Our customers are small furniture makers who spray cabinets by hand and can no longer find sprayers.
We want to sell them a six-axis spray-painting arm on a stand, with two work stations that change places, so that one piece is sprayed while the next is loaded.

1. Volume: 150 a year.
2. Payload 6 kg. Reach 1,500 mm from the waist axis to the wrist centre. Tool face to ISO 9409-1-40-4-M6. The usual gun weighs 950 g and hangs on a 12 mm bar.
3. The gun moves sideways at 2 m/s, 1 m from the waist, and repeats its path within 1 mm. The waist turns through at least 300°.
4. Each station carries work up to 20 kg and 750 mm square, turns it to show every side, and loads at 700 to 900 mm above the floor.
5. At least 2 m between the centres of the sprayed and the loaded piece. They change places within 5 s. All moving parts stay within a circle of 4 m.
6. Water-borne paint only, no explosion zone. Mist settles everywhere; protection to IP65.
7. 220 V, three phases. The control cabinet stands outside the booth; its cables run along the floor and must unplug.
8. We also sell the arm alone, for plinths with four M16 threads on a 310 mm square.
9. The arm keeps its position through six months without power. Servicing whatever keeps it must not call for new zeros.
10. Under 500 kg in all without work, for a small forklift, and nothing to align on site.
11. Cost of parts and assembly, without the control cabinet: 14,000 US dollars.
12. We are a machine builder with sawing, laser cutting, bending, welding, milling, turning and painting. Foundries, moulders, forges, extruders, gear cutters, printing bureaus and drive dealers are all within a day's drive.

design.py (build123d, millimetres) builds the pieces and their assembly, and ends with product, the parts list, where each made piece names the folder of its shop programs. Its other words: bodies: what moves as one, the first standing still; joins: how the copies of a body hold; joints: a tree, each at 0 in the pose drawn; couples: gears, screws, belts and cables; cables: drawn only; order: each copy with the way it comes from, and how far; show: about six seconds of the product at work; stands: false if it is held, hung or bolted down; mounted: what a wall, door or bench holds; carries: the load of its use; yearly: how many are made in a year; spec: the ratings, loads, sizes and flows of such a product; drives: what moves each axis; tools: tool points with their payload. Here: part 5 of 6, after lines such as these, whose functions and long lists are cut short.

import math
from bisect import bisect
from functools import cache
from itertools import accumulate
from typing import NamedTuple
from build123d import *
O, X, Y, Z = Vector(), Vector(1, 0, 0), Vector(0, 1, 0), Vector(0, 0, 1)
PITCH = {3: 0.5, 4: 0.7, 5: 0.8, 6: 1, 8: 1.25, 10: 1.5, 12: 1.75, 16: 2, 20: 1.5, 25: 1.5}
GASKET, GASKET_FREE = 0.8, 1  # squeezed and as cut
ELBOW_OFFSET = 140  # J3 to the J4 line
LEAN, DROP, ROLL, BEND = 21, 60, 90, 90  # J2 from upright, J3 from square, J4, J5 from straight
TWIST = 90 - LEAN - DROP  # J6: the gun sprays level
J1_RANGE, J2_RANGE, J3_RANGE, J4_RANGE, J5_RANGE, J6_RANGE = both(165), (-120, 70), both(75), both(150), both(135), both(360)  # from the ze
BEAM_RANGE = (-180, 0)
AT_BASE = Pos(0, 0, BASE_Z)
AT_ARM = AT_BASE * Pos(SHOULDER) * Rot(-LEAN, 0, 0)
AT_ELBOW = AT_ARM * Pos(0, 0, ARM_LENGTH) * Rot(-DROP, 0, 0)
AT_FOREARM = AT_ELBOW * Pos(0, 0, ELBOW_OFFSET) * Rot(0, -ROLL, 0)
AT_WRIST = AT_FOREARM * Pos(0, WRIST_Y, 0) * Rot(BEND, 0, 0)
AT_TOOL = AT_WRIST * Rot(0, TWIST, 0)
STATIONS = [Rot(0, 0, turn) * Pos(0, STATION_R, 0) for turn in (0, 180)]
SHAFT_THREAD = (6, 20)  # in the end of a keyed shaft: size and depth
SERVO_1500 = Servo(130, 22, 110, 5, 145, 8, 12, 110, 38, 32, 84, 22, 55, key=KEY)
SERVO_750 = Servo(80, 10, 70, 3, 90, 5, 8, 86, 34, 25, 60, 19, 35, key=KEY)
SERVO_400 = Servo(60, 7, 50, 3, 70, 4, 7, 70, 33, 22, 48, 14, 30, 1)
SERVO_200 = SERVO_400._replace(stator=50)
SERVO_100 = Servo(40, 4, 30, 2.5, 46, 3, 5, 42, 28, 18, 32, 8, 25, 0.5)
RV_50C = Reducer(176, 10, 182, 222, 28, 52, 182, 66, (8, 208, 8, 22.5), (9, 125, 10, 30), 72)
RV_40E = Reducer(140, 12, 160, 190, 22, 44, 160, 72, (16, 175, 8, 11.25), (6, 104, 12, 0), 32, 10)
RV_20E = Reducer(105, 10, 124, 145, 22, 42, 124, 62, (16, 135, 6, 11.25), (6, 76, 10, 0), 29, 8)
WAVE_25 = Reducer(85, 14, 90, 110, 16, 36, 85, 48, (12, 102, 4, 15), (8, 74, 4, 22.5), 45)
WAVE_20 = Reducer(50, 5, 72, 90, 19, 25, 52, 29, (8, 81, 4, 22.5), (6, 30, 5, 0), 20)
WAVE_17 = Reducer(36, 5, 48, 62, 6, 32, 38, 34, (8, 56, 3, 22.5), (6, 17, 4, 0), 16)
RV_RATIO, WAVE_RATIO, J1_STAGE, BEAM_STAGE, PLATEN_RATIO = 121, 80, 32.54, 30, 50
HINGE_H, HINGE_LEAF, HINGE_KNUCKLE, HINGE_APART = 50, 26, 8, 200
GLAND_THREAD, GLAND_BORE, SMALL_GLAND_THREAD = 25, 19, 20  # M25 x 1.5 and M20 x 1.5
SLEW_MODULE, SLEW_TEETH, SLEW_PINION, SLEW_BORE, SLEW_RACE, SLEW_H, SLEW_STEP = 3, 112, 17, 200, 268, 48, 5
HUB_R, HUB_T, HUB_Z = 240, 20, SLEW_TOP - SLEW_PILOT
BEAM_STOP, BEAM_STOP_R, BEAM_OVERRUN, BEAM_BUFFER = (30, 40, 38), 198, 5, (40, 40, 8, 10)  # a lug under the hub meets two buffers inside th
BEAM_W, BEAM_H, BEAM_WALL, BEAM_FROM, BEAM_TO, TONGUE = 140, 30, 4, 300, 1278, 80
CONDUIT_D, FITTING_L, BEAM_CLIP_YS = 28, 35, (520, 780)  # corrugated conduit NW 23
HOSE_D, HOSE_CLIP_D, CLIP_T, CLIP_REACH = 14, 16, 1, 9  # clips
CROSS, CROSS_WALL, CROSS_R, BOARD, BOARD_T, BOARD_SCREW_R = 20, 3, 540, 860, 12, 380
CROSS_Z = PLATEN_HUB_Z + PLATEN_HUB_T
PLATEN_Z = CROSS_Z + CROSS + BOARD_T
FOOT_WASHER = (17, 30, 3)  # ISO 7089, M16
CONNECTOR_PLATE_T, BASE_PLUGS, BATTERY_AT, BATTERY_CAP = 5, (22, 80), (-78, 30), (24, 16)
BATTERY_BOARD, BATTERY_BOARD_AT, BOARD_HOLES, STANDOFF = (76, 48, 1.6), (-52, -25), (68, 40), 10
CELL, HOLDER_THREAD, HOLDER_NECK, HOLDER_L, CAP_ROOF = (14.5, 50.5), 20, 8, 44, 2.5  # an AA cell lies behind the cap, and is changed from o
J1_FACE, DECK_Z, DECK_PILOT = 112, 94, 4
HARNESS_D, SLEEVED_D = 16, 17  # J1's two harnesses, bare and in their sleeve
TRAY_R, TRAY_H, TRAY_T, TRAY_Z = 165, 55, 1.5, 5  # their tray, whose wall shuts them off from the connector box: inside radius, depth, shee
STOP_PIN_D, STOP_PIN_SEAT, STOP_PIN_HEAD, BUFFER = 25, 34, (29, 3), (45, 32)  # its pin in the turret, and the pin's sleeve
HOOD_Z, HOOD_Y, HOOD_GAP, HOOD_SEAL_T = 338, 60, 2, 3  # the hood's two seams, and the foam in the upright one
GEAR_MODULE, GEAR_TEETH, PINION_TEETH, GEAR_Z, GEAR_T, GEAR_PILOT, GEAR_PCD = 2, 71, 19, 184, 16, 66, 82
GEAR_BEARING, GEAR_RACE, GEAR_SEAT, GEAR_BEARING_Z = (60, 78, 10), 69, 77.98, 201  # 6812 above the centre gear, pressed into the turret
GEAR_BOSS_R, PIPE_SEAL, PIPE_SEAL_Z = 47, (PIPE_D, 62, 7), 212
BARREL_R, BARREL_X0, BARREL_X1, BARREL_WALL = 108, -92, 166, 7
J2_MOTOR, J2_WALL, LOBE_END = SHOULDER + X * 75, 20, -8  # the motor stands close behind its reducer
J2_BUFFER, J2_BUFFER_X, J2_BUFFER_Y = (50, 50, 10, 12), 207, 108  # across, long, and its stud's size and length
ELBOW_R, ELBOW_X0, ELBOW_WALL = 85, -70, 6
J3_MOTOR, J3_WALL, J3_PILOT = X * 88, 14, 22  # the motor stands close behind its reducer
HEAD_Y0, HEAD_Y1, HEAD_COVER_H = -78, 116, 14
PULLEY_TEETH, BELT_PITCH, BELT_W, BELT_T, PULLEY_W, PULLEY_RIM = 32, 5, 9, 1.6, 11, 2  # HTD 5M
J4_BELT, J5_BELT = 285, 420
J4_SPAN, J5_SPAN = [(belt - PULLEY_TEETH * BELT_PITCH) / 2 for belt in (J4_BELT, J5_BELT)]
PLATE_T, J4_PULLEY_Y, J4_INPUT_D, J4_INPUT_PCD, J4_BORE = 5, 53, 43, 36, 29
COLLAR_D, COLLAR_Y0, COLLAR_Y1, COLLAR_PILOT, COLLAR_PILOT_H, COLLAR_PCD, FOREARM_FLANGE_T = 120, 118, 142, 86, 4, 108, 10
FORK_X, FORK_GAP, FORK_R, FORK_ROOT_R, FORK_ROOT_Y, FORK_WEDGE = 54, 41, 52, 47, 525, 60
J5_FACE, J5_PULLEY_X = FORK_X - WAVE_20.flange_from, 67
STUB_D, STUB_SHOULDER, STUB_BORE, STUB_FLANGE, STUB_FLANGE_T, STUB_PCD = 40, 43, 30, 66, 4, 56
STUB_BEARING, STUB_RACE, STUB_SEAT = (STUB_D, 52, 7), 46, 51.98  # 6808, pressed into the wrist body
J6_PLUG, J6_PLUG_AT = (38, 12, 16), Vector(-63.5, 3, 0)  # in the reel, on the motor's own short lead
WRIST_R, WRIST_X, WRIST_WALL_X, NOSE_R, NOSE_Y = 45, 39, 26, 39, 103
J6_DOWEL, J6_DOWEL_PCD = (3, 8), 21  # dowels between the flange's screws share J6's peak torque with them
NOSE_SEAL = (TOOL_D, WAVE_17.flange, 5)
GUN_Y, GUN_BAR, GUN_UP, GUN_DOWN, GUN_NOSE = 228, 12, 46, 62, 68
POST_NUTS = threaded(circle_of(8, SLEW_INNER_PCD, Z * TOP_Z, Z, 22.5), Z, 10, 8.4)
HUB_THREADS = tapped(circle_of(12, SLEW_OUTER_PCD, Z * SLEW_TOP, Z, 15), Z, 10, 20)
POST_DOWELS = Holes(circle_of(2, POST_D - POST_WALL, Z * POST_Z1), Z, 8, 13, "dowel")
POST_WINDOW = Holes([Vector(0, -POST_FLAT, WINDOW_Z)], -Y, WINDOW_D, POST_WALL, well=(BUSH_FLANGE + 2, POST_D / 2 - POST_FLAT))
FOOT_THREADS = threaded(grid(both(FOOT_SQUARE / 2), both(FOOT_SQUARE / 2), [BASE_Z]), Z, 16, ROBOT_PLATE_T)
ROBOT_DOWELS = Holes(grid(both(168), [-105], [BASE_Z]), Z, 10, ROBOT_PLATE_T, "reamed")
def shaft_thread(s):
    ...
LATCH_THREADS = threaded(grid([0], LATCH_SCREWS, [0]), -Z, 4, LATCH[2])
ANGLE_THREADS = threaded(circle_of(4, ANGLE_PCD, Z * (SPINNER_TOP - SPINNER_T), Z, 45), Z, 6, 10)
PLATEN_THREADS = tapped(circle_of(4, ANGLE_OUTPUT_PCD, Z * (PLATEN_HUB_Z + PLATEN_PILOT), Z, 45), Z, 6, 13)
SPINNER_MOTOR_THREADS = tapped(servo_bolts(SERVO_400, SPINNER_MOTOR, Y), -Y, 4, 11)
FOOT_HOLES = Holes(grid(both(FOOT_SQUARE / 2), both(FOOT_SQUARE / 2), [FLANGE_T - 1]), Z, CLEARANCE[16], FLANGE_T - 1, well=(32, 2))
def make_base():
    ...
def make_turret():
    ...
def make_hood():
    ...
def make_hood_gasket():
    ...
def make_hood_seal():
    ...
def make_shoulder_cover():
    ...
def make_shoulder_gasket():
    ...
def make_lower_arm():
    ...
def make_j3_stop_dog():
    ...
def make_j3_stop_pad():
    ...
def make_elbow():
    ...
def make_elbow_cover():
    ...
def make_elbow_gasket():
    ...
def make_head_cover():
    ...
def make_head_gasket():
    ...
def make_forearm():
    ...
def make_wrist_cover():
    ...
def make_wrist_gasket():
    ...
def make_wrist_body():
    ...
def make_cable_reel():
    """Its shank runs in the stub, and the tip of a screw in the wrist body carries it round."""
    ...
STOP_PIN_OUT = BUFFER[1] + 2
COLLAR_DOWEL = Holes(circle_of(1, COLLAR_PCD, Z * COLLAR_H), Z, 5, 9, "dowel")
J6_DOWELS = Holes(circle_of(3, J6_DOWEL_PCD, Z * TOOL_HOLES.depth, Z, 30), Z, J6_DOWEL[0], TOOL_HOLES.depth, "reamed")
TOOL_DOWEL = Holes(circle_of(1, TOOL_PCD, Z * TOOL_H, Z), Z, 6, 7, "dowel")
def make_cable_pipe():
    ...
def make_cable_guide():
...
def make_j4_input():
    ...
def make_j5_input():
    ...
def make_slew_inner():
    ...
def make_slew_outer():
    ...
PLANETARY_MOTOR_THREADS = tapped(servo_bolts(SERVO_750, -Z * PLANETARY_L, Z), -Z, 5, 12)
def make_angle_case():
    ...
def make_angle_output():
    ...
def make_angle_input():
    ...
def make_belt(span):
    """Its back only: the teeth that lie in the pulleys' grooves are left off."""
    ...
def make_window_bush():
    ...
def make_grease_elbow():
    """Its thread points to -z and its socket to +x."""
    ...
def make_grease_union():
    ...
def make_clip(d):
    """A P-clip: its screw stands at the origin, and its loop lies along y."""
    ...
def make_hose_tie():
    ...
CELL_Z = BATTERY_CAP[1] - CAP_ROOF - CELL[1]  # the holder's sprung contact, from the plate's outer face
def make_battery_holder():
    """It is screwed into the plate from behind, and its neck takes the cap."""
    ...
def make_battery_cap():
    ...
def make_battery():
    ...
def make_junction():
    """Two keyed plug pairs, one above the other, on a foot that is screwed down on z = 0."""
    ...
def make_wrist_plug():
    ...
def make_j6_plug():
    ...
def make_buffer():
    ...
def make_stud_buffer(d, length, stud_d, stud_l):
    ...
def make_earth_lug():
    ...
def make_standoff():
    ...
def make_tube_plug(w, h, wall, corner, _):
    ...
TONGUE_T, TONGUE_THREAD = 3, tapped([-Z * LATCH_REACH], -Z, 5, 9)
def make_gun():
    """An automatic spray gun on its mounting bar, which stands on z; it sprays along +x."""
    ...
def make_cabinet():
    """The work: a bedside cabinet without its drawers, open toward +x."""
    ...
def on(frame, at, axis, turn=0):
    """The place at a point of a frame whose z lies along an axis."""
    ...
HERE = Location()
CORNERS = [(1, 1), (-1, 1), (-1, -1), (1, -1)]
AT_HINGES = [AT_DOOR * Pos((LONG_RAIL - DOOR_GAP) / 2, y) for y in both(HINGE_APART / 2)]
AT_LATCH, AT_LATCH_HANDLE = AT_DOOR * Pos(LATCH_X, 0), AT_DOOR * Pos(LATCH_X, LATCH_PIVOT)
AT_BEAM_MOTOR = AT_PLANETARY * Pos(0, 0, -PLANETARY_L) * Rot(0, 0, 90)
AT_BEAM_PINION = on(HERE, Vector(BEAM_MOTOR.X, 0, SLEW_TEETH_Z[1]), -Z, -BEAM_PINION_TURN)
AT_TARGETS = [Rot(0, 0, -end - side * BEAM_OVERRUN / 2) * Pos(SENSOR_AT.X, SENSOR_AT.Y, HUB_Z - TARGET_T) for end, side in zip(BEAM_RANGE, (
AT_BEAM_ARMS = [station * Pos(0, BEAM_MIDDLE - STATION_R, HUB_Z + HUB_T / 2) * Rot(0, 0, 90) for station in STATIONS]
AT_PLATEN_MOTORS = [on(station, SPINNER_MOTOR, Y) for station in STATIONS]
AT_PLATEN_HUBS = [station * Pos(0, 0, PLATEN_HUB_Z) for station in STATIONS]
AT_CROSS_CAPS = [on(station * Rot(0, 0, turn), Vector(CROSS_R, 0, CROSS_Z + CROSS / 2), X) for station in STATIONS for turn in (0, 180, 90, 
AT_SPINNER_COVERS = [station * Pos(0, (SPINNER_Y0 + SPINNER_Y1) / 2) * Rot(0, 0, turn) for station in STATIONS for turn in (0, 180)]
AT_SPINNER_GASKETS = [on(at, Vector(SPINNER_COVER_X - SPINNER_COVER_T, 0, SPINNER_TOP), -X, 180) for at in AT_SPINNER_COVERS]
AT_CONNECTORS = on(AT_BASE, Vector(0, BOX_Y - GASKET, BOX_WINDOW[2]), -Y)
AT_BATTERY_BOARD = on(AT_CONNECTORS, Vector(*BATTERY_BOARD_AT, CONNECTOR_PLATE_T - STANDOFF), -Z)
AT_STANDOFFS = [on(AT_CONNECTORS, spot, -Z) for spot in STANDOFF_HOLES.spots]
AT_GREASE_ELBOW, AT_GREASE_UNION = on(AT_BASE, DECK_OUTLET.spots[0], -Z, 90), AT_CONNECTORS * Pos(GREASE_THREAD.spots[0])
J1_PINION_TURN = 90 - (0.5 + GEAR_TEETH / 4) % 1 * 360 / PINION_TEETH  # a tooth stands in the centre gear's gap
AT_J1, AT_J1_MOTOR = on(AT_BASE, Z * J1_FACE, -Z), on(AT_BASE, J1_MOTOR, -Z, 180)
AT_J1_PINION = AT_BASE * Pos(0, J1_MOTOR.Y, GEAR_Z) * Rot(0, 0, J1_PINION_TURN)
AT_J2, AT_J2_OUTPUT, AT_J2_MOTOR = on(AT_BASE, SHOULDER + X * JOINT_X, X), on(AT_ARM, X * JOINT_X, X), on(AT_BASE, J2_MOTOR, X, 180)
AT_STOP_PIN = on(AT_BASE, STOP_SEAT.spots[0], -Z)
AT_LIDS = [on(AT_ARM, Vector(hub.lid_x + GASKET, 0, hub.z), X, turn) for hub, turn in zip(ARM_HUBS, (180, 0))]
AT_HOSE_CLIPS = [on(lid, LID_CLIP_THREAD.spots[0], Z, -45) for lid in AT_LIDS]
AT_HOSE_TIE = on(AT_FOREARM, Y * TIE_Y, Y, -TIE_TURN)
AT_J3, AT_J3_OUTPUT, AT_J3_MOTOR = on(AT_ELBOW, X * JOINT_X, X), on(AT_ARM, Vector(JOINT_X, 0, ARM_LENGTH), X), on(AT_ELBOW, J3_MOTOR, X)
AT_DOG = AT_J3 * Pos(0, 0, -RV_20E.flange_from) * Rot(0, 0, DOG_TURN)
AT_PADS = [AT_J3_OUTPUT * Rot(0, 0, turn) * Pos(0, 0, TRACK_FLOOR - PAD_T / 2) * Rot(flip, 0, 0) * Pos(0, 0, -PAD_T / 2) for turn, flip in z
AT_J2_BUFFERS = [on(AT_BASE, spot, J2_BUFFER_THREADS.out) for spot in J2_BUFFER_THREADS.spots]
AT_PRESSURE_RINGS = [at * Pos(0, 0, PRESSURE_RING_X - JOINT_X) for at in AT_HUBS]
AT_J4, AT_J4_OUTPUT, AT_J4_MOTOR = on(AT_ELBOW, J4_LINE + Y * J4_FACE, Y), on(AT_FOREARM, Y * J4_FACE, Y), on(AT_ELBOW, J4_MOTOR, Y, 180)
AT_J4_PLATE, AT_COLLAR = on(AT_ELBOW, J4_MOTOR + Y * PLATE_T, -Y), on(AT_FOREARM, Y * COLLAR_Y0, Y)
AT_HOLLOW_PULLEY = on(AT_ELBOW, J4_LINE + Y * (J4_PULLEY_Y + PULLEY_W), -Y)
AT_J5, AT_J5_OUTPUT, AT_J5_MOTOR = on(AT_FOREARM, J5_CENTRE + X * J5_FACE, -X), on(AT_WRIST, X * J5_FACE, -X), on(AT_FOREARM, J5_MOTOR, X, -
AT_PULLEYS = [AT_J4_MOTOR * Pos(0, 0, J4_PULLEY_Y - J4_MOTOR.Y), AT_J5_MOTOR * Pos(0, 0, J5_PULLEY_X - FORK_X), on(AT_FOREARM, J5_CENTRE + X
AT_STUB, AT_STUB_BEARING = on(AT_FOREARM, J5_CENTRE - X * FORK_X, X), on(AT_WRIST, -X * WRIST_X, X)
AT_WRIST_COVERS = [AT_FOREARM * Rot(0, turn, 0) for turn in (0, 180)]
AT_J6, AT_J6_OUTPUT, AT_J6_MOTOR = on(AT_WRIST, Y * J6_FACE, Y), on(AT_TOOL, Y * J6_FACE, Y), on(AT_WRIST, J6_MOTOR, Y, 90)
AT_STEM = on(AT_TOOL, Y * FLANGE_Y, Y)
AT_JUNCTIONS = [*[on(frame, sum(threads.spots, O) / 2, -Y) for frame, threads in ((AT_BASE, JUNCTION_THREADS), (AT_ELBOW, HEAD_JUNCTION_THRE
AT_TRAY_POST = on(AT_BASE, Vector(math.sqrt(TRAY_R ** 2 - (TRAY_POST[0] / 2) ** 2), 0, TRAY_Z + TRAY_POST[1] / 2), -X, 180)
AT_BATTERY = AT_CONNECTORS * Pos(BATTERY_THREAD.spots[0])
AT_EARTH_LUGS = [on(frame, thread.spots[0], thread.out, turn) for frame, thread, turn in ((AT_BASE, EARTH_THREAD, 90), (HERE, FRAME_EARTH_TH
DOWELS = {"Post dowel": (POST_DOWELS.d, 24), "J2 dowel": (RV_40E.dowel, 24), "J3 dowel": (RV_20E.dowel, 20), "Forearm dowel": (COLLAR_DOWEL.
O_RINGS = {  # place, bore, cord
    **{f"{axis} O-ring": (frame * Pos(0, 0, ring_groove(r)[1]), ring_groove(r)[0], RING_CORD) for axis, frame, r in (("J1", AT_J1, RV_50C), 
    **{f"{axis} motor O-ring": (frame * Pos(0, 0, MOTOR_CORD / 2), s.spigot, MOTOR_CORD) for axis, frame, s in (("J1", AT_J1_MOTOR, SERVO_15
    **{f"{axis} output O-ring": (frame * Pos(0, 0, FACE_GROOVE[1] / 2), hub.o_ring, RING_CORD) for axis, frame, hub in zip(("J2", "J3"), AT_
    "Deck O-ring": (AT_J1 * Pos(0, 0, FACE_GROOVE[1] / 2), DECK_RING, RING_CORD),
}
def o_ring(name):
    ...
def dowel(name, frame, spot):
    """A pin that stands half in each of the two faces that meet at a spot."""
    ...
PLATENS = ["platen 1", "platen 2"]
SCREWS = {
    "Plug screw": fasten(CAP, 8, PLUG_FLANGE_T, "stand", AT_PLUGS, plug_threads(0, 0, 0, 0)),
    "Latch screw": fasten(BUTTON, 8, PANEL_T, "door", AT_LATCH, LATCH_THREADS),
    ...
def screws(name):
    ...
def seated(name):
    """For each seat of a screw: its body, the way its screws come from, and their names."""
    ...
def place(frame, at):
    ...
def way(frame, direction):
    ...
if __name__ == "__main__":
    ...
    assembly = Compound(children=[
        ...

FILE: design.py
        AT_BEAM_PINION * make_beam_pinion(),  # Beam pinion-1
        HERE * make_slew_inner(),  # Slewing inner ring-1
        HERE * make_slew_outer(),  # Slewing gear ring-1
        HERE * make_beam_hub(),  # Beam hub-1
        Pos(0, -BEAM_STOP_R, HUB_Z - BEAM_STOP[2]) * make_beam_lug(),  # Beam lug-1
        *[at * make_sensor_target() for at in AT_TARGETS],  # Sensor target
        *[at * make_beam_arm() for at in AT_BEAM_ARMS],  # Beam arm
        *[on(HERE, Vector(0, side * BEAM_TO, HUB_Z + HUB_T / 2), Y * side) * make_tube_plug(*BEAM_TUBE) for side in (1, -1)],  # Beam cap
        HERE * make_post_flange(),  # Post flange-1
        HERE * make_post(),  # Post-1
        *[on(HERE, spot, -Z) * make_nut(POST_NUTS.d) for spot in POST_NUTS.spots],  # Post nut
        *[dowel("Post dowel", HERE, spot) for spot in POST_DOWELS.spots],  # Post dowel
        on(HERE, POST_WINDOW.spots[0], -Y) * make_window_bush(),  # Window bush-1
        HERE * make_robot_plate(),  # Robot plate-1
        *[Pos(spot - Z * 18) * make_dowel(10, 30) for spot in ROBOT_DOWELS.spots],  # Base dowel
        *[station * make_spinner_frame() for station in STATIONS],  # Spinner frame
        *[at * make_spinner_cover() for at in AT_SPINNER_COVERS],  # Spinner cover
        *[at * make_spinner_gasket() for at in AT_SPINNER_GASKETS],  # Spinner gasket
        *[station * make_angle_case() for station in STATIONS],  # Platen gearbox case
        *[station * make_angle_output() for station in STATIONS],  # Platen gearbox output
        *[at * make_angle_input() for at in AT_PLATEN_MOTORS],  # Platen gearbox input
        *[at * make_stator(SERVO_400) for at in AT_PLATEN_MOTORS],  # Platen stator
        *[at * make_rotor(SERVO_400) for at in AT_PLATEN_MOTORS],  # Platen rotor
        *[at * make_brake(SERVO_400) for at in AT_PLATEN_MOTORS],  # Platen brake
        *[at * make_encoder(SERVO_400) for at in AT_PLATEN_MOTORS],  # Platen encoder
        *[at * make_platen_hub() for at in AT_PLATEN_HUBS],  # Platen hub
        *[station * Pos(0, 0, CROSS_Z + CROSS / 2) * make_cross_bar() for station in STATIONS],  # Cross bar
        *[station * Rot(0, 0, turn) * Pos(CROSS_ARM_MIDDLE, 0, CROSS_Z + CROSS / 2) * make_cross_arm() for station in STATIONS for turn in (90, -90)],  # Cross arm
        *[at * make_tube_plug(*CROSS_BAR_TUBE) for at in AT_CROSS_CAPS],  # Cross cap
        *[station * Pos(0, 0, CROSS_Z + CROSS) * make_platen_board() for station in STATIONS],  # Platen board
        *[station * Pos(0, 0, PLATEN_Z) * make_cabinet() for station in STATIONS],  # Cabinet
        AT_BASE * make_base(),  # Base-1
        AT_BASE * Pos(0, 0, DECK_Z) * make_cable_pipe(),  # Cable pipe-1
        AT_BASE * Pos(0, 0, TRAY_Z - TRAY_T) * make_harness_tray_floor(),  # Harness tray floor-1
        AT_BASE * Pos(0, 0, TRAY_Z) * make_harness_tray_wall(),  # Harness tray wall-1
        AT_TRAY_POST * make_harness_tray_post(),  # Harness tray post-1
        o_ring("Deck O-ring"),  # Deck O-ring-1
        *[at * make_earth_lug() for at in AT_EARTH_LUGS],  # Earth lug
        AT_CONNECTORS * Pos(0, 0, -GASKET) * make_connector_gasket(),  # Connector gasket-1
        AT_CONNECTORS * make_connector_plate(),  # Connector plate-1
        AT_GREASE_UNION * make_grease_union(),  # Grease union-1
        AT_GREASE_ELBOW * make_grease_elbow(),  # Grease elbow-1
        *[at * make_standoff() for at in AT_STANDOFFS],  # Standoff
        AT_BATTERY_BOARD * make_battery_board(),  # Battery board-1
        AT_BATTERY * make_battery_holder(),  # Battery holder-1
        AT_BATTERY * Pos(0, 0, CELL_Z) * make_battery(),  # Battery-1
        AT_BATTERY * make_battery_cap(),  # Battery cap-1
        AT_J1 * make_reducer_output(RV_50C, hollow=True),  # J1 reducer output-1
        AT_J1 * make_reducer_case(RV_50C, groove=True),  # J1 reducer case-1
        AT_J1 * make_j1_input(),  # J1 reducer input-1
        o_ring("J1 O-ring"),  # J1 O-ring-1
        o_ring("J1 motor O-ring"),  # J1 motor O-ring-1
        AT_BASE * Pos(0, 0, GEAR_Z) * make_centre_gear(),  # Centre gear-1
        AT_J1_PINION * make_j1_pinion(),  # J1 pinion-1
        AT_J1_MOTOR * make_stator(SERVO_1500),  # J1 stator-1
        AT_J1_MOTOR * Rot(0, 0, 180 - J1_PINION_TURN) * make_rotor(SERVO_1500),  # J1 rotor-1
        AT_J1_MOTOR * make_brake(SERVO_1500),  # J1 brake-1
        AT_J1_MOTOR * make_encoder(SERVO_1500),  # J1 encoder-1
        AT_BASE * make_turret(),  # Turret-1
        AT_BASE * Pos(0, 0, PIPE_SEAL_Z) * make_shaft_seal(*PIPE_SEAL),  # Pipe seal-1
        AT_BASE * Pos(0, 0, GEAR_BEARING_Z) * make_ring(GEAR_BEARING[0], GEAR_RACE - 0.1, GEAR_BEARING[2]),  # Gear bearing inner ring-1
        AT_BASE * Pos(0, 0, GEAR_BEARING_Z) * make_ring(GEAR_RACE, *GEAR_BEARING[1:]),  # Gear bearing outer ring-1
        AT_STOP_PIN * make_j1_stop_pin(),  # J1 stop pin-1
        AT_STOP_PIN * Pos(0, 0, STOP_PIN_OUT - BUFFER[1]) * make_buffer(),  # J1 buffer-1
        AT_BASE * make_harness_bracket(),  # Harness bracket-1
        *[at * make_junction() for at in AT_JUNCTIONS],  # Plug block
        AT_BASE * make_hood(),  # Hood-1
        AT_BASE * Pos(0, 0, HOOD_Z) * make_hood_gasket(),  # Hood gasket-1
        on(AT_BASE, Vector(0, HOOD_Y - HOOD_GAP + HOOD_SEAL_T, -GASKET), -Y) * make_hood_seal(),  # Hood seal-1
        on(AT_BASE, X * BARREL_X0, -X) * make_shoulder_gasket(),  # Shoulder gasket-1
        AT_BASE * make_shoulder_cover(),  # Shoulder cover-1
        AT_J2_MOTOR * make_stator(SERVO_1500),  # J2 stator-1
        AT_J2_MOTOR * make_rotor(SERVO_1500),  # J2 rotor-1
        AT_J2_MOTOR * make_brake(SERVO_1500),  # J2 brake-1
        AT_J2_MOTOR * make_encoder(SERVO_1500),  # J2 encoder-1
        AT_J2 * make_reducer_case(RV_40E, groove=True),  # J2 reducer case-1
        AT_J2_OUTPUT * make_reducer_output(RV_40E),  # J2 reducer output-1
        AT_J2_MOTOR * make_reducer_input(RV_40E, SERVO_1500, J2_MOTOR),  # J2 reducer input-1
        o_ring("J2 O-ring"),  # J2 O-ring-1
        o_ring("J2 motor O-ring"),  # J2 motor O-ring-1
        o_ring("J2 output O-ring"),  # J2 output O-ring-1
        AT_PRESSURE_RINGS[0] * make_j2_pressure_ring(),  # J2 pressure ring-1
        dowel("J2 dowel", AT_J2_OUTPUT, Y * RV_40E.output_bolts[1] / 2),  # J2 dowel-1
        *[at * make_stud_buffer(*J2_BUFFER) for at in AT_J2_BUFFERS],  # J2 buffer
        AT_ARM * make_lower_arm(),  # Lower arm-1
        AT_LIDS[0] * make_shoulder_lid(),  # Shoulder lid-1
        AT_LIDS[1] * make_elbow_lid(),  # Elbow lid-1
        AT_LIDS[0] * Pos(0, 0, -GASKET) * make_shoulder_lid_gasket(),  # Shoulder lid gasket-1
        AT_LIDS[1] * Pos(0, 0, -GASKET) * make_elbow_lid_gasket(),  # Elbow lid gasket-1
        *[at * make_clip(HOSE_CLIP_D) for at in AT_HOSE_CLIPS],  # Hose clip
        AT_J3 * make_reducer_case(RV_20E, groove=True),  # J3 reducer case-1
        AT_J3_OUTPUT * make_reducer_output(RV_20E),  # J3 reducer output-1
        AT_J3_MOTOR * make_reducer_input(RV_20E, SERVO_750, J3_MOTOR),  # J3 reducer input-1
        o_ring("J3 O-ring"),  # J3 O-ring-1
        o_ring("J3 motor O-ring"),  # J3 motor O-ring-1
        o_ring("J3 output O-ring"),  # J3 output O-ring-1
        AT_PRESSURE_RINGS[1] * make_j3_pressure_ring(),  # J3 pressure ring-1
        dowel("J3 dowel", AT_J3_OUTPUT, Y * RV_20E.output_bolts[1] / 2),  # J3 dowel-1
        AT_DOG * make_j3_stop_dog(),  # J3 stop dog-1
        *[at * make_j3_stop_pad() for at in AT_PADS],  # J3 stop pad
        AT_J3_MOTOR * make_stator(SERVO_750),  # J3 stator-1
        AT_J3_MOTOR * make_rotor(SERVO_750),  # J3 rotor-1
        AT_J3_MOTOR * make_brake(SERVO_750),  # J3 brake-1
        AT_J3_MOTOR * make_encoder(SERVO_750),  # J3 encoder-1
        AT_ELBOW * make_elbow(),  # Elbow housing-1
        on(AT_ELBOW, X * ELBOW_X0, -X) * make_elbow_gasket(),  # Elbow gasket-1
        AT_ELBOW * make_elbow_cover(),  # Elbow cover-1
        on(AT_ELBOW, Y * HEAD_Y0, -Y) * make_head_gasket(),  # Head gasket-1
        AT_ELBOW * make_head_cover(),  # Head cover-1
        AT_J4_MOTOR * make_stator(SERVO_400),  # J4 stator-1
        AT_J4_MOTOR * make_rotor(SERVO_400),  # J4 rotor-1
        AT_J4_MOTOR * make_brake(SERVO_400),  # J4 brake-1
        AT_J4_MOTOR * make_encoder(SERVO_400),  # J4 encoder-1
        AT_J4_PLATE * make_j4_motor_plate(),  # J4 motor plate-1
        *[at * make_pulley() for at in AT_PULLEYS],  # Pulley
        AT_HOLLOW_PULLEY * make_hollow_pulley(),  # Hollow pulley-1
        on(AT_ELBOW, Vector(0, J4_PULLEY_Y + 1, ELBOW_OFFSET - J4_SPAN / 2), Y) * make_belt(J4_SPAN),  # J4 belt-1
        AT_J4 * make_reducer_case(WAVE_25),  # J4 reducer case-1
        AT_J4_OUTPUT * make_reducer_output(WAVE_25, hollow=True),  # J4 reducer output-1
        AT_J4 * make_j4_input(),  # J4 reducer input-1
        AT_COLLAR * make_j4_flange(),  # J4 flange-1
        dowel("Forearm dowel", AT_COLLAR, COLLAR_DOWEL.spots[0]),  # Forearm dowel-1
        on(AT_FOREARM, Y * (COLLAR_Y1 + COLLAR_PILOT_H), -Y) * make_cable_guide(),  # Cable guide-1
        AT_FOREARM * make_forearm(),  # Forearm-1
        AT_HOSE_TIE * make_hose_tie(),  # Hose tie-1
        AT_J5_MOTOR * make_stator(SERVO_200),  # J5 stator-1
        AT_J5_MOTOR * make_rotor(SERVO_200),  # J5 rotor-1
        AT_J5_MOTOR * make_brake(SERVO_200),  # J5 brake-1
        AT_J5_MOTOR * make_encoder(SERVO_200),  # J5 encoder-1
        AT_J5_MOTOR * make_j5_motor_plate(),  # J5 motor plate-1
        AT_J5_MOTOR * Pos(0, J5_SPAN / 2, J5_PULLEY_X + 1 - FORK_X) * make_belt(J5_SPAN),  # J5 belt-1
        AT_J5 * make_reducer_case(WAVE_20),  # J5 reducer case-1
        AT_J5_OUTPUT * make_reducer_output(WAVE_20),  # J5 reducer output-1
        AT_J5 * make_j5_input(),  # J5 reducer input-1
        AT_STUB * make_j5_stub(),  # J5 stub-1
        AT_STUB_BEARING * make_ring(STUB_D, STUB_RACE - 0.1, STUB_BEARING[2]),  # Stub bearing inner ring-1
        AT_STUB_BEARING * make_ring(STUB_RACE, *STUB_BEARING[1:]),  # Stub bearing outer ring-1
        *[on(at, X * FORK_X, X) * make_wrist_gasket() for at in AT_WRIST_COVERS],  # Wrist gasket
        *[at * make_wrist_cover() for at in AT_WRIST_COVERS],  # Wrist cover
        AT_WRIST * make_wrist_body(),  # Wrist body-1
        AT_J6_MOTOR * make_stator(SERVO_100),  # J6 stator-1
        AT_J6_MOTOR * make_rotor(SERVO_100),  # J6 rotor-1
        AT_J6_MOTOR * make_brake(SERVO_100),  # J6 brake-1
        AT_J6_MOTOR * make_encoder(SERVO_100, flying=True),  # J6 encoder-1
        AT_WRIST * make_cable_reel(),  # Cable reel-1
        AT_WRIST * Pos(J6_PLUG_AT) * make_j6_plug(),  # J6 plug-1

        AT_FOREARM * make_wrist_plug(),  # Wrist plug-1
        AT_J6_MOTOR * make_j6_adapter(),  # J6 adapter-1
        AT_J6 * make_reducer_case(WAVE_17),  # J6 reducer case-1
        AT_J6_OUTPUT * make_reducer_output(WAVE_17),  # J6 reducer output-1
        AT_J6_MOTOR * make_j6_input(),  # J6 reducer input-1
        on(AT_WRIST, Y * (NOSE_Y - NOSE_SEAL[2]), Y) * make_shaft_seal(*NOSE_SEAL),  # Nose seal-1
        AT_J6_OUTPUT * make_tool_flange(),  # Tool flange-1
        *[AT_J6_OUTPUT * Pos(spot - Z * J6_DOWEL[1]) * make_dowel(*J6_DOWEL) for spot in J6_DOWELS.spots],  # J6 dowel
        AT_J6_OUTPUT * Pos(TOOL_DOWEL.spots[0] - Z * 6) * make_dowel(6, 14),  # Tool dowel-1
        AT_STEM * make_gun_stem(),  # Gun stem-1
        AT_TOOL * make_gun_clamp(),  # Gun clamp-1
        AT_TOOL * Pos(0, GUN_Y) * make_gun(),  # Spray gun-1
        *screws("Plug screw"),  # Plug screw
        *screws("Latch screw"),  # Latch screw
        *screws("Tongue screw"),  # Tongue screw
        *screws("Sensor screw"),  # Sensor screw
        *screws("Beam motor screw"),  # Beam motor screw
        *screws("Beam input screw"),  # Beam input screw
        *screws("Beam gearbox screw"),  # Beam gearbox screw
        *screws("Beam pinion screw"),  # Beam pinion screw
        *screws("Beam hub screw"),  # Beam hub screw
        *screws("Beam hub plug"),  # Beam hub plug
        *screws("Post screw"),  # Post screw
        *screws("Table plug block screw"),  # Table plug block screw
        *screws("Robot plate screw"),  # Robot plate screw
        *screws("Platen motor screw"),  # Platen motor screw
        *screws("Platen input screw"),  # Platen input screw
        *screws("Platen gearbox screw"),  # Platen gearbox screw
        *screws("Spinner cover screw"),  # Spinner cover screw
        *screws("Platen hub screw"),  # Platen hub screw
        *screws("Platen board screw"),  # Platen board screw
        *[AT_BASE * Pos(spot) * make_ring(*FOOT_WASHER) for spot in FOOT_HOLES.spots],  # Foot washer
        *screws("Foot screw"),  # Foot screw
        *screws("Connector plate screw"),  # Connector plate screw
        *screws("Battery board screw"),  # Battery board screw
        *screws("Earth screw"),  # Earth screw
        *screws("Clip screw"),  # Clip screw
        *screws("Tray screw"),  # Tray screw
        *screws("Deck plug"),  # Deck plug
        *screws("J1 output screw"),  # J1 output screw
        *screws("J1 case screw"),  # J1 case screw
        *screws("Centre gear screw"),  # Centre gear screw
        *screws("J1 pinion screw"),  # J1 pinion screw
        *screws("J1 motor screw"),  # J1 motor screw
        *screws("J2 motor screw"),  # J2 motor screw
        *screws("Turret grease plug"),  # Turret grease plug
        *screws("Bracket screw"),  # Bracket screw
        *screws("Turret plug block screw"),  # Turret plug block screw
        *screws("Hood screw"),  # Hood screw
        *screws("Shoulder cover screw"),  # Shoulder cover screw
        *screws("J2 input screw"),  # J2 input screw
        *screws("J2 case screw"),  # J2 case screw
        *screws("J2 output screw"),  # J2 output screw
        *screws("J3 output screw"),  # J3 output screw
        *screws("Arm grease plug"),  # Arm grease plug
        *screws("Lid screw"),  # Lid screw
        *screws("J3 input screw"),  # J3 input screw
        *screws("J3 case screw"),  # J3 case screw
        *screws("J3 dog screw"),  # J3 dog screw
        *screws("J3 motor screw"),  # J3 motor screw
        *screws("Elbow grease plug"),  # Elbow grease plug
        *screws("Elbow cover screw"),  # Elbow cover screw
        *screws("Head plug block screw"),  # Head plug block screw
        *screws("Head cover screw"),  # Head cover screw
        *screws("J4 case screw"),  # J4 case screw
        *screws("J4 plate screw"),  # J4 plate screw
        *screws("Belt motor screw"),  # Belt motor screw
        *screws("Pulley screw"),  # Pulley screw
        *screws("Hollow pulley screw"),  # Hollow pulley screw
        *screws("J4 flange screw"),  # J4 flange screw
        *screws("Forearm screw"),  # Forearm screw
        *screws("J5 case screw"),  # J5 case screw
        *screws("J5 plate screw"),  # J5 plate screw
        *screws("Stub screw"),  # Stub screw
        *screws("Wrist plug screw"),  # Wrist plug screw
        *screws("Reel screw"),  # Reel screw
        *screws("Wrist cover screw"),  # Wrist cover screw
        *screws("J5 output screw"),  # J5 output screw
        *screws("J6 motor screw"),  # J6 motor screw
        *screws("J6 input screw"),  # J6 input screw
        *screws("J6 case screw"),  # J6 case screw
        *screws("Tool flange screw"),  # Tool flange screw
        *screws("Gun stem screw"),  # Gun stem screw
        *screws("Stem clamp screw"),  # Stem clamp screw
        *screws("Gun clamp screw"),  # Gun clamp screw
    ])


# ================================================================ product
BLUE, BLACK, WHITE, GREY = "#1f6fd0 paint", "#17181a paint", "#d9d9d2 paint", "#a9adaa paint"
STEEL, SHEET_STEEL, CAST_AL, BAR_AL, SHEET_AL, GEAR_STEEL, NBR = "mild steel S235", "steel DC01", "aluminium A356", "aluminium 6061-T6", "aluminium 5052-H32", "alloy steel 42CrMo4", "rubber NBR"
STRONG_STEEL, FOAM, POLYURETHANE, NYLON = "structural steel S355", "foam", "TPU", "PA12"


def made(material, finish, *names):
    return {name: {"folder": name.lower().replace(" ", "_"), "material": material, "finish": finish} for name in names}


def bought(sold_as, finish, grams, *holes, **more):
    threads = [{"male": False, "d": h.d, "pitch": PITCH[h.d], "from": place(HERE, p), "to": place(HERE, p - h.out * h.depth)} for h in holes for p in h.spots]
    return {"bought": sold_as, "finish": finish, "grams": grams, **({"threads": threads} if threads else {}), **more}


def stud(d, length, pitch):
    return [{"male": True, "d": d, "pitch": pitch, "from": [0, 0, 0], "to": [0, 0, -length]}]


def thread(male, d, z0, z1):
    return {"male": male, "d": d, "pitch": PITCH[d], "from": [0, 0, z0], "to": [0, 0, z1]}


MOTOR_PARTS = ("stator", "rotor", "brake", "encoder")
MOTOR_GRAMS = {1500: (4300, 1600, 1100, 250), 750: (1750, 600, 620, 130), 400: (950, 280, 400, 70), 200: (620, 210, 400, 70), 100: (330, 90, 220, 50)}


def servo(axis, watts, size):
    shaft = f"shaft {size.shaft} x {size.shaft_l} " + ("with key and M{} x {} in its end".format(*SHAFT_THREAD) if size.key else "with flat")
    sold_as = f"AC servo motor {watts} W 220 V 3000 rpm, {size.side} square, {shaft}, IP65, with shaft seal, 24 V brake and 17-bit multi-turn encoder"
    return {f"{axis} {part}": bought(sold_as, finish, grams, *[shaft_thread(size)] * (part == "rotor" and size.key > 0))
            for part, finish, grams in zip(MOTOR_PARTS, ("black paint", "steel", "black paint", "#b02820 plastic"), MOTOR_GRAMS[watts])}


def gearing(name, sold_as, grams, case=(), output=(), input=()):
    return {f"{name} {part}": bought(sold_as, finish, g, *holes) for part, finish, g, holes in zip(("case", "output", "input"), ("blackened steel", "steel", "steel"), grams, (case, output, input))}


def copies(name, count, first=1):
    return [f"{name}-{k}" for k in range(first, first + count)]


def ones(*names, k=1):
    return [f"{name}-{k}" for name in names]


def motor(axis, k=1, parts=MOTOR_PARTS):
    return ones(*[f"{axis} {part}" for part in parts], k=k)


def motor_case(axis, k=1):
    return motor(axis, k, ("stator", "brake", "encoder"))


def unit(name, k=1):
    return ones(f"{name} case", f"{name} output", f"{name} input", k=k)


BATTERY_HOLDER = "panel holder M20 x 1.5 for one AA cell, with sealed screw cap, sprung contacts and a keyed two-core lead with JST VHR-2N plug"
POWER_PLUG = "modular heavy connector, size 16B, 8 poles 40 A, 8 poles 16 A and 12 poles 10 A, keyed, with locking levers"
PIECES = {
    **made(STEEL, BLACK, "Foot", "Leg", "Long rail", "Short rail", "Left panel", "Door stop", "Top plate", "Gear guard", "Beam stop"),
    **made(SHEET_STEEL, BLACK, "Right panel", "Back panel", "Door"),
    **made(STEEL, GREY, "Beam hub", "Beam lug", "Sensor target", "Beam arm", "Cross bar", "Cross arm", "Platen hub", "Spinner frame"),
    **made(SHEET_STEEL, GREY, "Spinner cover"),
    **made(STEEL, WHITE, "Post flange", "Post", "Robot plate"),
    **made(STEEL, "zinc steel", "Harness bracket", "Harness tray post"),
    **made(SHEET_STEEL, "zinc steel", "Harness tray floor", "Harness tray wall"),
    **made(SHEET_AL, "aluminium", "J4 motor plate", "J5 motor plate"),
    **made(SHEET_AL, "#d8d3bd paint", "Connector plate"),
    **made(SHEET_AL, BLUE, "Shoulder lid", "Elbow lid"),
    **made("plywood", "#e4e4e0 paint", "Platen board"),
    **made("ductile iron", BLUE, "Base", "Turret"),
    **made(CAST_AL, BLUE, "Hood", "Shoulder cover", "Lower arm", "Elbow housing", "Elbow cover", "Head cover", "Forearm", "Wrist cover", "Wrist body"),
    **made(NBR, "black rubber", "Connector gasket", "Shoulder gasket", "Elbow gasket", "Head gasket", "Wrist gasket", "Hood gasket", "Shoulder lid gasket", "Elbow lid gasket"),
    **made(POLYURETHANE, "#c8a020 plastic", "J3 stop pad"),  # 95 Shore A
    **made(NYLON, "white plastic", "Cable reel"),
    **made(FOAM, "black rubber", "Hood seal", "Spinner gasket"),
    **made(GEAR_STEEL, "steel", "Centre gear", "J1 pinion", "Beam pinion"),
    **made(GEAR_STEEL, "blackened steel", "J1 stop pin"),
    **made(STRONG_STEEL, "blackened steel", "J2 pressure ring", "J3 pressure ring"),
    **made(BAR_AL, BLUE, "J4 flange"),
    **made(BAR_AL, "aluminium", "Pulley", "Hollow pulley", "Cable guide", "J6 adapter", "Gun clamp"),
    **made("steel C45", "blackened steel", "Cable pipe", "J5 stub", "Tool flange", "J3 stop dog"),
    **made("stainless steel 304", "stainless steel", "Gun stem"),
    **made("FR4", "green plastic", "Battery board"),
    **servo("J1", 1500, SERVO_1500), **servo("J2", 1500, SERVO_1500), **servo("J3", 750, SERVO_750), **servo("J4", 400, SERVO_400),
    **servo("J5", 200, SERVO_200), **servo("J6", 100, SERVO_100), **servo("Beam", 750, SERVO_750), **servo("Platen", 400, SERVO_400),
    **gearing("J1 reducer", "hollow cycloidal reducer, size 50C, 32.54:1, 490 N m, with main bearings and oil seal", (3500, 9900, 1200), output=[output_threads(RV_50C)], input=[J1_INPUT_THREADS]),
    **gearing("J2 reducer", "cycloidal reducer, size 40E, 121:1, 412 N m, with main bearings and oil seal", (4000, 5300, 330), output=[output_threads(RV_40E)]),
    **gearing("J3 reducer", "cycloidal reducer, size 20E, 121:1, 167 N m, with main bearings and oil seal", (2100, 2600, 260), output=[output_threads(RV_20E)]),
    **gearing("J4 reducer", "hollow strain wave reducer, size 25, 80:1, 63 N m, sealed, with crossed roller bearing", (850, 850, 400), output=[output_threads(WAVE_25)], input=[J4_INPUT_THREADS]),
    **gearing("J5 reducer", "flat strain wave reducer, size 20, 80:1, 34 N m, sealed, with crossed roller bearing and input shaft", (380, 270, 70), output=[output_threads(WAVE_20)]),
    **gearing("J6 reducer", "strain wave reducer, size 17, 80:1, 22 N m, with crossed roller bearing", (330, 110, 35), output=[output_threads(WAVE_17)], input=[hub_screw(SERVO_100)]),
    **gearing("Beam gearbox", "planetary gearbox, square flange 90, 30:1, 110 N m, keyed shaft 20 on taper rollers", (2100, 480, 130), case=[PLANETARY_MOTOR_THREADS], input=[hub_screw(SERVO_750)]),
    **gearing("Platen gearbox", "right-angle spiral-bevel planetary gearbox, size 90, 50:1, 40 N m, with flange output on taper rollers", (2300, 1400, 120), case=[ANGLE_THREADS, SPINNER_MOTOR_THREADS], output=[PLATEN_THREADS],
              input=[hub_screw(SERVO_400)]),
    "Slewing inner ring": bought("four-point ball slewing bearing 200 x 342, external gear module 3, 112 teeth", "steel", 7400),
    "Slewing gear ring": bought("four-point ball slewing bearing 200 x 342, external gear module 3, 112 teeth", "steel", 8300, HUB_THREADS),
    "Stub bearing inner ring": bought("sealed ball bearing 6808-2RS, 40 x 52 x 7", "steel", 15),
    "Stub bearing outer ring": bought("sealed ball bearing 6808-2RS, 40 x 52 x 7", "steel", 18),
    "Gear bearing inner ring": bought("ball bearing 6812, 60 x 78 x 10", "steel", 48),
    "Gear bearing outer ring": bought("ball bearing 6812, 60 x 78 x 10", "steel", 56),
    "J4 belt": bought(f"toothed belt HTD {J4_BELT}-5M-{BELT_W}", "black rubber", 10, material="rubber CR"),
    "J5 belt": bought(f"toothed belt HTD {J5_BELT}-5M-{BELT_W}", "black rubber", 15, material="rubber CR"),
    **{name: {"bought": f"ORING {bore}x{cord}"} for name, (_, bore, cord) in O_RINGS.items()},
    "Pipe seal": bought("radial shaft seal 48 x 62 x 7, NBR", "black rubber", 16, material=NBR),
    "Nose seal": bought("radial shaft seal 50 x 62 x 5, FKM", "black rubber", 9, material="rubber FKM"),
    "J1 buffer": bought("polyurethane spring bush 45 x 25 x 32, 90 Shore A", "#c8a020 plastic", 42, material="TPU"),
    "Beam buffer": bought("polyurethane stop buffer 40 x 40 with stud M8 x 10, 90 Shore A, 110 J at 16 kN", "#c8a020 plastic", 80, material="TPU", threads=stud(*BEAM_BUFFER[2:], 1.25)),
    "J2 buffer": bought("polyurethane stop buffer 50 x 50 with stud M10 x 12, 90 Shore A, 220 J at 25 kN", "#c8a020 plastic", 160, material="TPU", threads=stud(*J2_BUFFER[2:], 1.5)),
    "Door foam": bought("self-adhesive foam strip 15 x 3, 200 long", "black rubber", 2, material=FOAM),
    "Guard plug": bought("push-in rubber blanking plug, hole 24", "black rubber", 5, material="rubber EPDM"),
    "Window bush": bought("push-in nylon insulating bush, hole 76, bore 66, with rounded mouths", "black plastic", 32, material="PA6"),
    "Grease elbow": bought("swivel push-in elbow M8 for grease hose 8, nickel-plated brass", "steel", 18, threads=stud(8, 7, 1.25)),
    "Grease union": bought("bulkhead union M12 for grease hose 8, with screw cap, nickel-plated brass", "steel", 40, threads=stud(12, CONNECTOR_PLATE_T, 1.75)),
    "Harness gland": bought("cable gland M25 x 1.5 for one cable of 9 to 17, IP68, nickel-plated brass", "steel", 55, threads=stud(GLAND_THREAD, 8, 1.5)),
    **{name: bought("cable gland M20 x 1.5 for one cable of 6 to 12, IP68, nickel-plated brass", "steel", 36, threads=stud(SMALL_GLAND_THREAD, 8, 1.5)) for name in ("Signal gland", "Earth gland")},
    "Harness clip": bought(f"rubber-lined P-clip DIN 3016, {HARNESS_D} x 12", "zinc steel", 8),
    "Conduit fitting": bought("straight fitting M25 x 1.5 for corrugated conduit NW 23", "black plastic", 22, material="PA6", threads=stud(GLAND_THREAD, 8, 1.5)),
    "Conduit clip": bought(f"P-clip DIN 3016, {CONDUIT_D} x 12", "zinc steel", 11),
    "Hose clip": bought(f"P-clip DIN 3016, {HOSE_CLIP_D} x 12", "zinc steel", 7),
    "Hose tie": bought("cable tie 4.8 x 360", "#1f6fd0 plastic", 2, material="PA6", flexible=True),
    "Grommet": bought("push-in rubber grommet, hole 14, for cable 5", "black rubber", 3, material="rubber EPDM"),
    "Plug housing": bought("heavy connector, size 16B, 40 poles 16 A 500 V, keyed, with locking levers", "#9a9d98 paint", 260),
    "Plug hood": bought("heavy connector, size 16B, 40 poles 16 A 500 V, keyed, with locking levers", "#9a9d98 paint", 340),
    "Power plug housing": bought(POWER_PLUG, "#9a9d98 paint", 290),
    "Power plug hood": bought(POWER_PLUG, "#9a9d98 paint", 370),
    "Plug block": bought("two keyed crimp plug pairs on one foot: 18 poles 16 A 400 V with a branch on the earth pole, and 24 screened signal poles, with a grip for each cable", "#404448 plastic", 95),
    "Wrist plug": bought("keyed plug pair on a foot, 12 poles 5 A 250 V, with grips for a round and a flat cable", "#404448 plastic", 20),
    "J6 plug": bought("keyed in-line plug pair, 12 poles 5 A 250 V, with grips for a round and a flat cable", "#404448 plastic", 11),
    "Earth lug": bought("ring terminal M6 for 2.5 to 6 mm2", "brass", 2),
    "Battery": bought("lithium cell ER14505, size AA, 3.6 V 2.4 Ah", "#5a3fa0 plastic", 18),
    "Battery holder": bought(BATTERY_HOLDER, "black plastic", 14, material="PA6", threads=[thread(True, HOLDER_THREAD, -CONNECTOR_PLATE_T, HOLDER_NECK)]),
    "Battery cap": bought(BATTERY_HOLDER, "black plastic", 5, material="PA6", threads=[thread(False, HOLDER_THREAD, 0, HOLDER_NECK + 1)]),
    "Standoff": {"bought": f"STANDOFF M3x{STANDOFF}"},
    "Beam sensor": bought("inductive proximity switch 40 x 40, 24 V PNP, 15 mm, with adjustable switch point, set to 4 mm", "#b8bab6 plastic", 130),
    "Beam cap": bought("ribbed tube plug 140 x 30", "#a9adaa plastic", 40, material="LDPE"),
    "Cross cap": bought("ribbed tube plug 20 x 20", "#a9adaa plastic", 3, material="LDPE"),
    "Hinge frame leaf": bought("weld-on butt hinge 50 x 52", BLACK, 38, material=STEEL),
    "Hinge door leaf": bought("weld-on butt hinge 50 x 52", BLACK, 30, material=STEEL),
    "Latch": bought("quarter-turn cabinet latch 28 x 95 with lever handle", "chrome", 110, LATCH_THREADS),
    "Latch handle": bought("quarter-turn cabinet latch 28 x 95 with lever handle", "chrome", 45, TONGUE_THREAD),
    "Latch tongue": bought("quarter-turn cabinet latch 28 x 95 with lever handle", "zinc steel", 16),
    "Base dowel": {"bought": "ISO2338 10x30"},
    "Tool dowel": {"bought": "ISO2338 6x14"},
    **{name: {"bought": f"ISO2338 {d}x{length}"} for name, (d, length) in DOWELS.items()},
    "Foot washer": {"bought": f"ISO7089 M{FOOT_THREADS.d}"},
    "Post nut": {"bought": f"ISO4032 M{POST_NUTS.d}"},
    "Spray gun": bought("automatic air spray gun, nozzle 1.2, on a 12 mm bar", "aluminium", 950),
    "Cabinet": bought("bedside cabinet, the work to be sprayed", "#ecebe4 paint", 5500, prop=True),
    **{name: {"bought": f"{s.standard} M{s.d}x{s.length}"} for name, s in SCREWS.items()},
}

BODIES = {
    "stand": ones("Base", "Top plate"),
    "door": [*ones("Door", "Latch"), *copies("Hinge door leaf", 2)],
    "latch": ones("Latch handle", "Latch tongue"),
    "beam": [*ones("Slewing gear ring", "Beam hub", "Beam lug"), *copies("Sensor target", 2), *copies("Spinner cover", 4), *copies("Spinner gasket", 4), *copies("Conduit fitting", 2), *copies("Conduit clip", 4),
             *[name for k in (1, 2) for name in (*ones("Beam arm", "Beam cap", "Spinner frame", "Platen gearbox case", k=k), *motor_case("Platen", k))]],
    "beam pinion": ones("Beam pinion", "Beam gearbox output"),
    "beam rotor": ones("Beam rotor", "Beam gearbox input"),
    **{f"platen {k}": [*ones("Platen gearbox output", "Platen hub", "Cross bar", "Platen board", "Cabinet", k=k), *copies("Cross arm", 2, 2 * k - 1), *copies("Cross cap", 4, 4 * k - 3)] for k in (1, 2)},
    **{f"platen rotor {k}": ones("Platen rotor", "Platen gearbox input", k=k) for k in (1, 2)},
    "turret": [*ones("Turret", "J1 reducer case", "J1 O-ring", "Pipe seal", "J1 buffer", "Harness bracket", "Plug block", "Hood", "Shoulder gasket", "Shoulder cover", "J2 reducer case", "J2 O-ring"),
               *motor_case("J1"), *motor_case("J2"), *copies("Harness clip", 2, 3),
               *ones("J1 motor O-ring", "J2 motor O-ring", "Harness gland", "Gear bearing outer ring", "J1 stop pin", "Hood gasket", "Hood seal", "Signal gland", "Earth gland"), *copies("J2 buffer", 2)],
    "J1 input": ones("J1 reducer input", "Centre gear", "Gear bearing inner ring"),
    "J1 rotor": ones("J1 rotor", "J1 pinion"),
    "J2 rotor": ones("J2 rotor", "J2 reducer input"),
    "lower arm": [*ones("Lower arm", "J2 reducer output", "J3 reducer output", "Shoulder lid", "Elbow lid", "Shoulder lid gasket", "Elbow lid gasket"), *copies("Harness gland", 2, 2), *copies("Hose clip", 2), "Earth lug-3",
                  *[name for axis in ("J2", "J3") for name in ones(f"{axis} output O-ring", f"{axis} pressure ring", f"{axis} dowel")], *copies("J3 stop pad", 2), *copies("Signal gland", 2, 2), "Earth gland-2"],
    "elbow": [*ones("Elbow housing", "J3 reducer case", "J3 O-ring", "Elbow gasket", "Elbow cover", "Head gasket", "Head cover", "J4 motor plate", "J4 belt", "J4 reducer case"),
              *motor_case("J3"), *motor_case("J4"), "J3 motor O-ring-1", "J3 stop dog-1", "Plug block-2", "Harness gland-4", "Signal gland-4"],
    "J3 rotor": ones("J3 rotor", "J3 reducer input"),
    "J4 input": ones("J4 reducer input", "Hollow pulley"),
    "J4 rotor": ones("J4 rotor", "Pulley"),
    "forearm": [*ones("Forearm", "J4 reducer output", "J4 flange", "Cable guide", "J5 motor plate", "J5 belt", "J5 reducer case", "J5 stub", "Stub bearing inner ring", "Hose tie"),
                *motor_case("J5"), *copies("Wrist gasket", 2), *copies("Wrist cover", 2), "Forearm dowel-1", "Wrist plug-1"],
    "J5 input": ["J5 reducer input-1", "Pulley-3"],
    "J5 rotor": ["J5 rotor-1", "Pulley-2"],
    "wrist": [*ones("Wrist body", "J5 reducer output", "Stub bearing outer ring", "J6 adapter", "J6 reducer case", "Nose seal", "Cable reel", "J6 plug"), *motor_case("J6")],
    "J6 rotor": ones("J6 rotor", "J6 reducer input"),
    "flange": [*ones("J6 reducer output", "Tool flange", "Tool dowel", "Gun stem", "Gun clamp", "Spray gun"), *copies("J6 dowel", len(J6_DOWELS.spots))],
}
for body, _, names in [row for name in SCREWS for row in seated(name)]:
    BODIES[body] += names


def joined(how, piece, *others):
    return [[piece, other, how] for other in others]


JOINS = [
    *[join for k, (x, y) in enumerate(CORNERS, 1) for join in joined("weld", f"Leg-{k}", f"Foot-{k}", "Top plate-1", *copies("Long rail", 2, 2 + y), *copies("Short rail", 2, 2 + x))],
    *[join for k in (5, 6) for join in joined("weld", f"Long rail-{k}", "Short rail-2", "Short rail-4", "Top plate-1")],
    *joined("weld", "Left panel-1", "Leg-2", "Leg-3"), *joined("weld", "Right panel-1", "Leg-1", "Leg-4"), *joined("weld", "Back panel-1", "Leg-1", "Leg-2"),
    *joined("weld", "Leg-3", "Door stop-1"), *joined("weld", "Leg-4", *copies("Hinge frame leaf", 2)), *joined("weld", "Door-1", *copies("Hinge door leaf", 2)),
    *joined("weld", "Top plate-1", "Gear guard-1", *copies("Beam stop", 2)), *joined("weld", "Beam hub-1", "Beam lug-1", *copies("Sensor target", 2)), *joined("weld", "Post flange-1", "Post-1"),
    *[join for k in (1, 2) for join in (*joined("weld", f"Beam arm-{k}", "Beam hub-1", f"Spinner frame-{k}"), *joined("press", f"Beam cap-{k}", f"Beam arm-{k}"),
                                        *joined("weld", f"Platen hub-{k}", f"Cross bar-{k}", *copies("Cross arm", 2, 2 * k - 1)), *joined("rests", f"Cabinet-{k}", f"Platen board-{k}"))],
    *[[cap, tube, "press"] for k in (1, 2) for cap, tube in zip(copies("Cross cap", 4, 4 * k - 3), [f"Cross bar-{k}"] * 2 + copies("Cross arm", 2, 2 * k - 1))],
    *joined("press", "Robot plate-1", *copies("Base dowel", 2)), *joined("press", "Connector plate-1", *copies("Standoff", 4)),
    *[[f"{a}-1", f"{b}-1", "press"] for a, b in (("Pipe seal", "Turret"), ("Cable guide", "J4 flange"), ("Stub bearing outer ring", "Wrist body"), ("Nose seal", "Wrist body"),
                                                  ("Tool dowel", "Tool flange"), ("Grommet", "Top plate"), ("Gear bearing outer ring", "Turret"), ("J1 stop pin", "Turret"), ("J1 buffer", "J1 stop pin"),
                                                  ("J2 dowel", "Lower arm"), ("J3 dowel", "Lower arm"), ("Forearm dowel", "J4 flange"), ("Guard plug", "Gear guard"), ("Window bush", "Post"), ("J6 plug", "Cable reel"))],
    *joined("press", "Post-1", *copies("Post dowel", 2)), *joined("press", "Tool flange-1", *copies("J6 dowel", len(J6_DOWELS.spots))), *joined("glue", "Lower arm-1", *copies("J3 stop pad", 2)),
    ["Hood seal-1", "Hood-1", "glue"], ["Door foam-1", "Door stop-1", "glue"], *[[f"Spinner gasket-{k}", f"Spinner cover-{k}", "glue"] for k in range(1, 5)],  # self-adhesive
    *joined("weld", "Harness tray floor-1", "Harness tray wall-1", "Harness tray post-1"),  # TIG; seams and rim are dressed smooth before plating
    ["Cable pipe-1", "Base-1", "press"],  # with retaining compound, which also keeps the grease in
    ["Stub bearing inner ring-1", "J5 stub-1", "glue"], ["Gear bearing inner ring-1", "J1 reducer input-1", "glue"],  # retaining compound
    ["Hose tie-1", "Forearm-1", "tie"],
]


def hinge(name, carrier, moves, frame, axis=Z, swing=None, **more):
    return {"name": name, "type": "hinge", "on": carrier, "moves": moves, "at": place(frame, O), "axis": way(frame, axis), **({"range": swing} if swing else {}), **more}


def spindle(name, carrier, frame, axis=Z):
    return hinge(name, carrier, name, frame, axis)


JOINTS = [
    hinge("J1", "stand", "turret", AT_J1, -Z, list(J1_RANGE)),
    hinge("J2", "turret", "lower arm", AT_J2, Z, [a + LEAN for a in J2_RANGE]),
    hinge("J3", "lower arm", "elbow", AT_J3, Z, [a + DROP for a in J3_RANGE]),
    hinge("J4", "elbow", "forearm", AT_J4, Z, [a + ROLL for a in J4_RANGE]),
    hinge("J5", "forearm", "wrist", AT_J5, -Z, [a - BEND for a in J5_RANGE]),
    hinge("J6", "wrist", "flange", AT_J6, Z, [a - TWIST for a in J6_RANGE]),
    hinge("beam", "stand", "beam", Pos(0, 0, HUB_Z), Z, list(BEAM_RANGE)),
    *[spindle(name, "beam", at) for name, at in zip(PLATENS, AT_PLATEN_HUBS)],
    spindle("J1 input", "turret", AT_J1, -Z), spindle("J1 rotor", "turret", AT_J1_PINION), spindle("J2 rotor", "turret", AT_J2_MOTOR), spindle("J3 rotor", "elbow", AT_J3_MOTOR),
    spindle("J4 input", "elbow", AT_J4), spindle("J4 rotor", "elbow", AT_J4_MOTOR), spindle("J5 input", "forearm", AT_J5, -Z), spindle("J5 rotor", "forearm", AT_J5_MOTOR),
    spindle("J6 rotor", "wrist", AT_J6_MOTOR), spindle("beam pinion", "stand", AT_BEAM_PINION, -Z), spindle("beam rotor", "stand", AT_BEAM_MOTOR),
    *[spindle(f"platen rotor {k}", "beam", at) for k, at in enumerate(AT_PLATEN_MOTORS, 1)],
    hinge("latch", "door", "latch", AT_LATCH_HANDLE, Z, [0, 90], holds_by=["Latch handle-1", "Latch-1"]),  # by the spring detent inside the bought latch
    hinge("door", "stand", "door", AT_HINGES[0] * Pos(0, 0, HINGE_KNUCKLE / 2 + 0.5), Y, [0, 180], after={"latch": 90}, holds_by="hand"),
]


def geared(follows, drive, ratio, name, k=1):
    return {"follows": follows, "drive": drive, "ratio": ratio, "between": ones(f"{name} input", f"{name} output", k=k), "unit": True}


COUPLES = [
    geared("J1 input", "J1", J1_STAGE, "J1 reducer"),
    {"follows": "J1 rotor", "drive": "J1 input", "ratio": -GEAR_TEETH / PINION_TEETH, "between": ones("J1 pinion", "Centre gear")},
    geared("J2 rotor", "J2", RV_RATIO, "J2 reducer"), geared("J3 rotor", "J3", -RV_RATIO, "J3 reducer"),
    geared("J4 input", "J4", -WAVE_RATIO, "J4 reducer"), {"follows": "J4 rotor", "drive": "J4 input", "between": ones("Pulley", "Hollow pulley"), "belt": "J4 belt-1"},
    geared("J5 input", "J5", -WAVE_RATIO, "J5 reducer"), {"follows": "J5 rotor", "drive": "J5 input", "between": copies("Pulley", 2, 2), "belt": "J5 belt-1"},
    geared("J6 rotor", "J6", -WAVE_RATIO, "J6 reducer"),
    {"follows": "beam pinion", "drive": "beam", "ratio": -SLEW_TEETH / SLEW_PINION, "between": ones("Beam pinion", "Slewing gear ring")},
    geared("beam rotor", "beam pinion", BEAM_STAGE, "Beam gearbox"),
    *[geared(f"platen rotor {k}", f"platen {k}", PLATEN_RATIO, "Platen gearbox", k) for k in (1, 2)],
]
DRIVES = [{"joint": joint, "by": motor(axis, k, MOTOR_PARTS[:2]), "rated": rated, "peak": peak, "speed": speed, "brake": True} for joint, axis, k, rated, peak, speed in (
    ("J1", "J1", 1, 440, 1100, 148), ("J2", "J2", 1, 412, 1030, 148), ("J3", "J3", 1, 167, 412, 148), ("J4", "J4", 1, 63, 137, 222), ("J5", "J5", 1, 34, 74, 222), ("J6", "J6", 1, 18, 43, 222),
    ("beam", "Beam", 1, 400, 900, 60), ("platen 1", "Platen", 1, 35, 80, 360), ("platen 2", "Platen", 2, 35, 80, 360))]
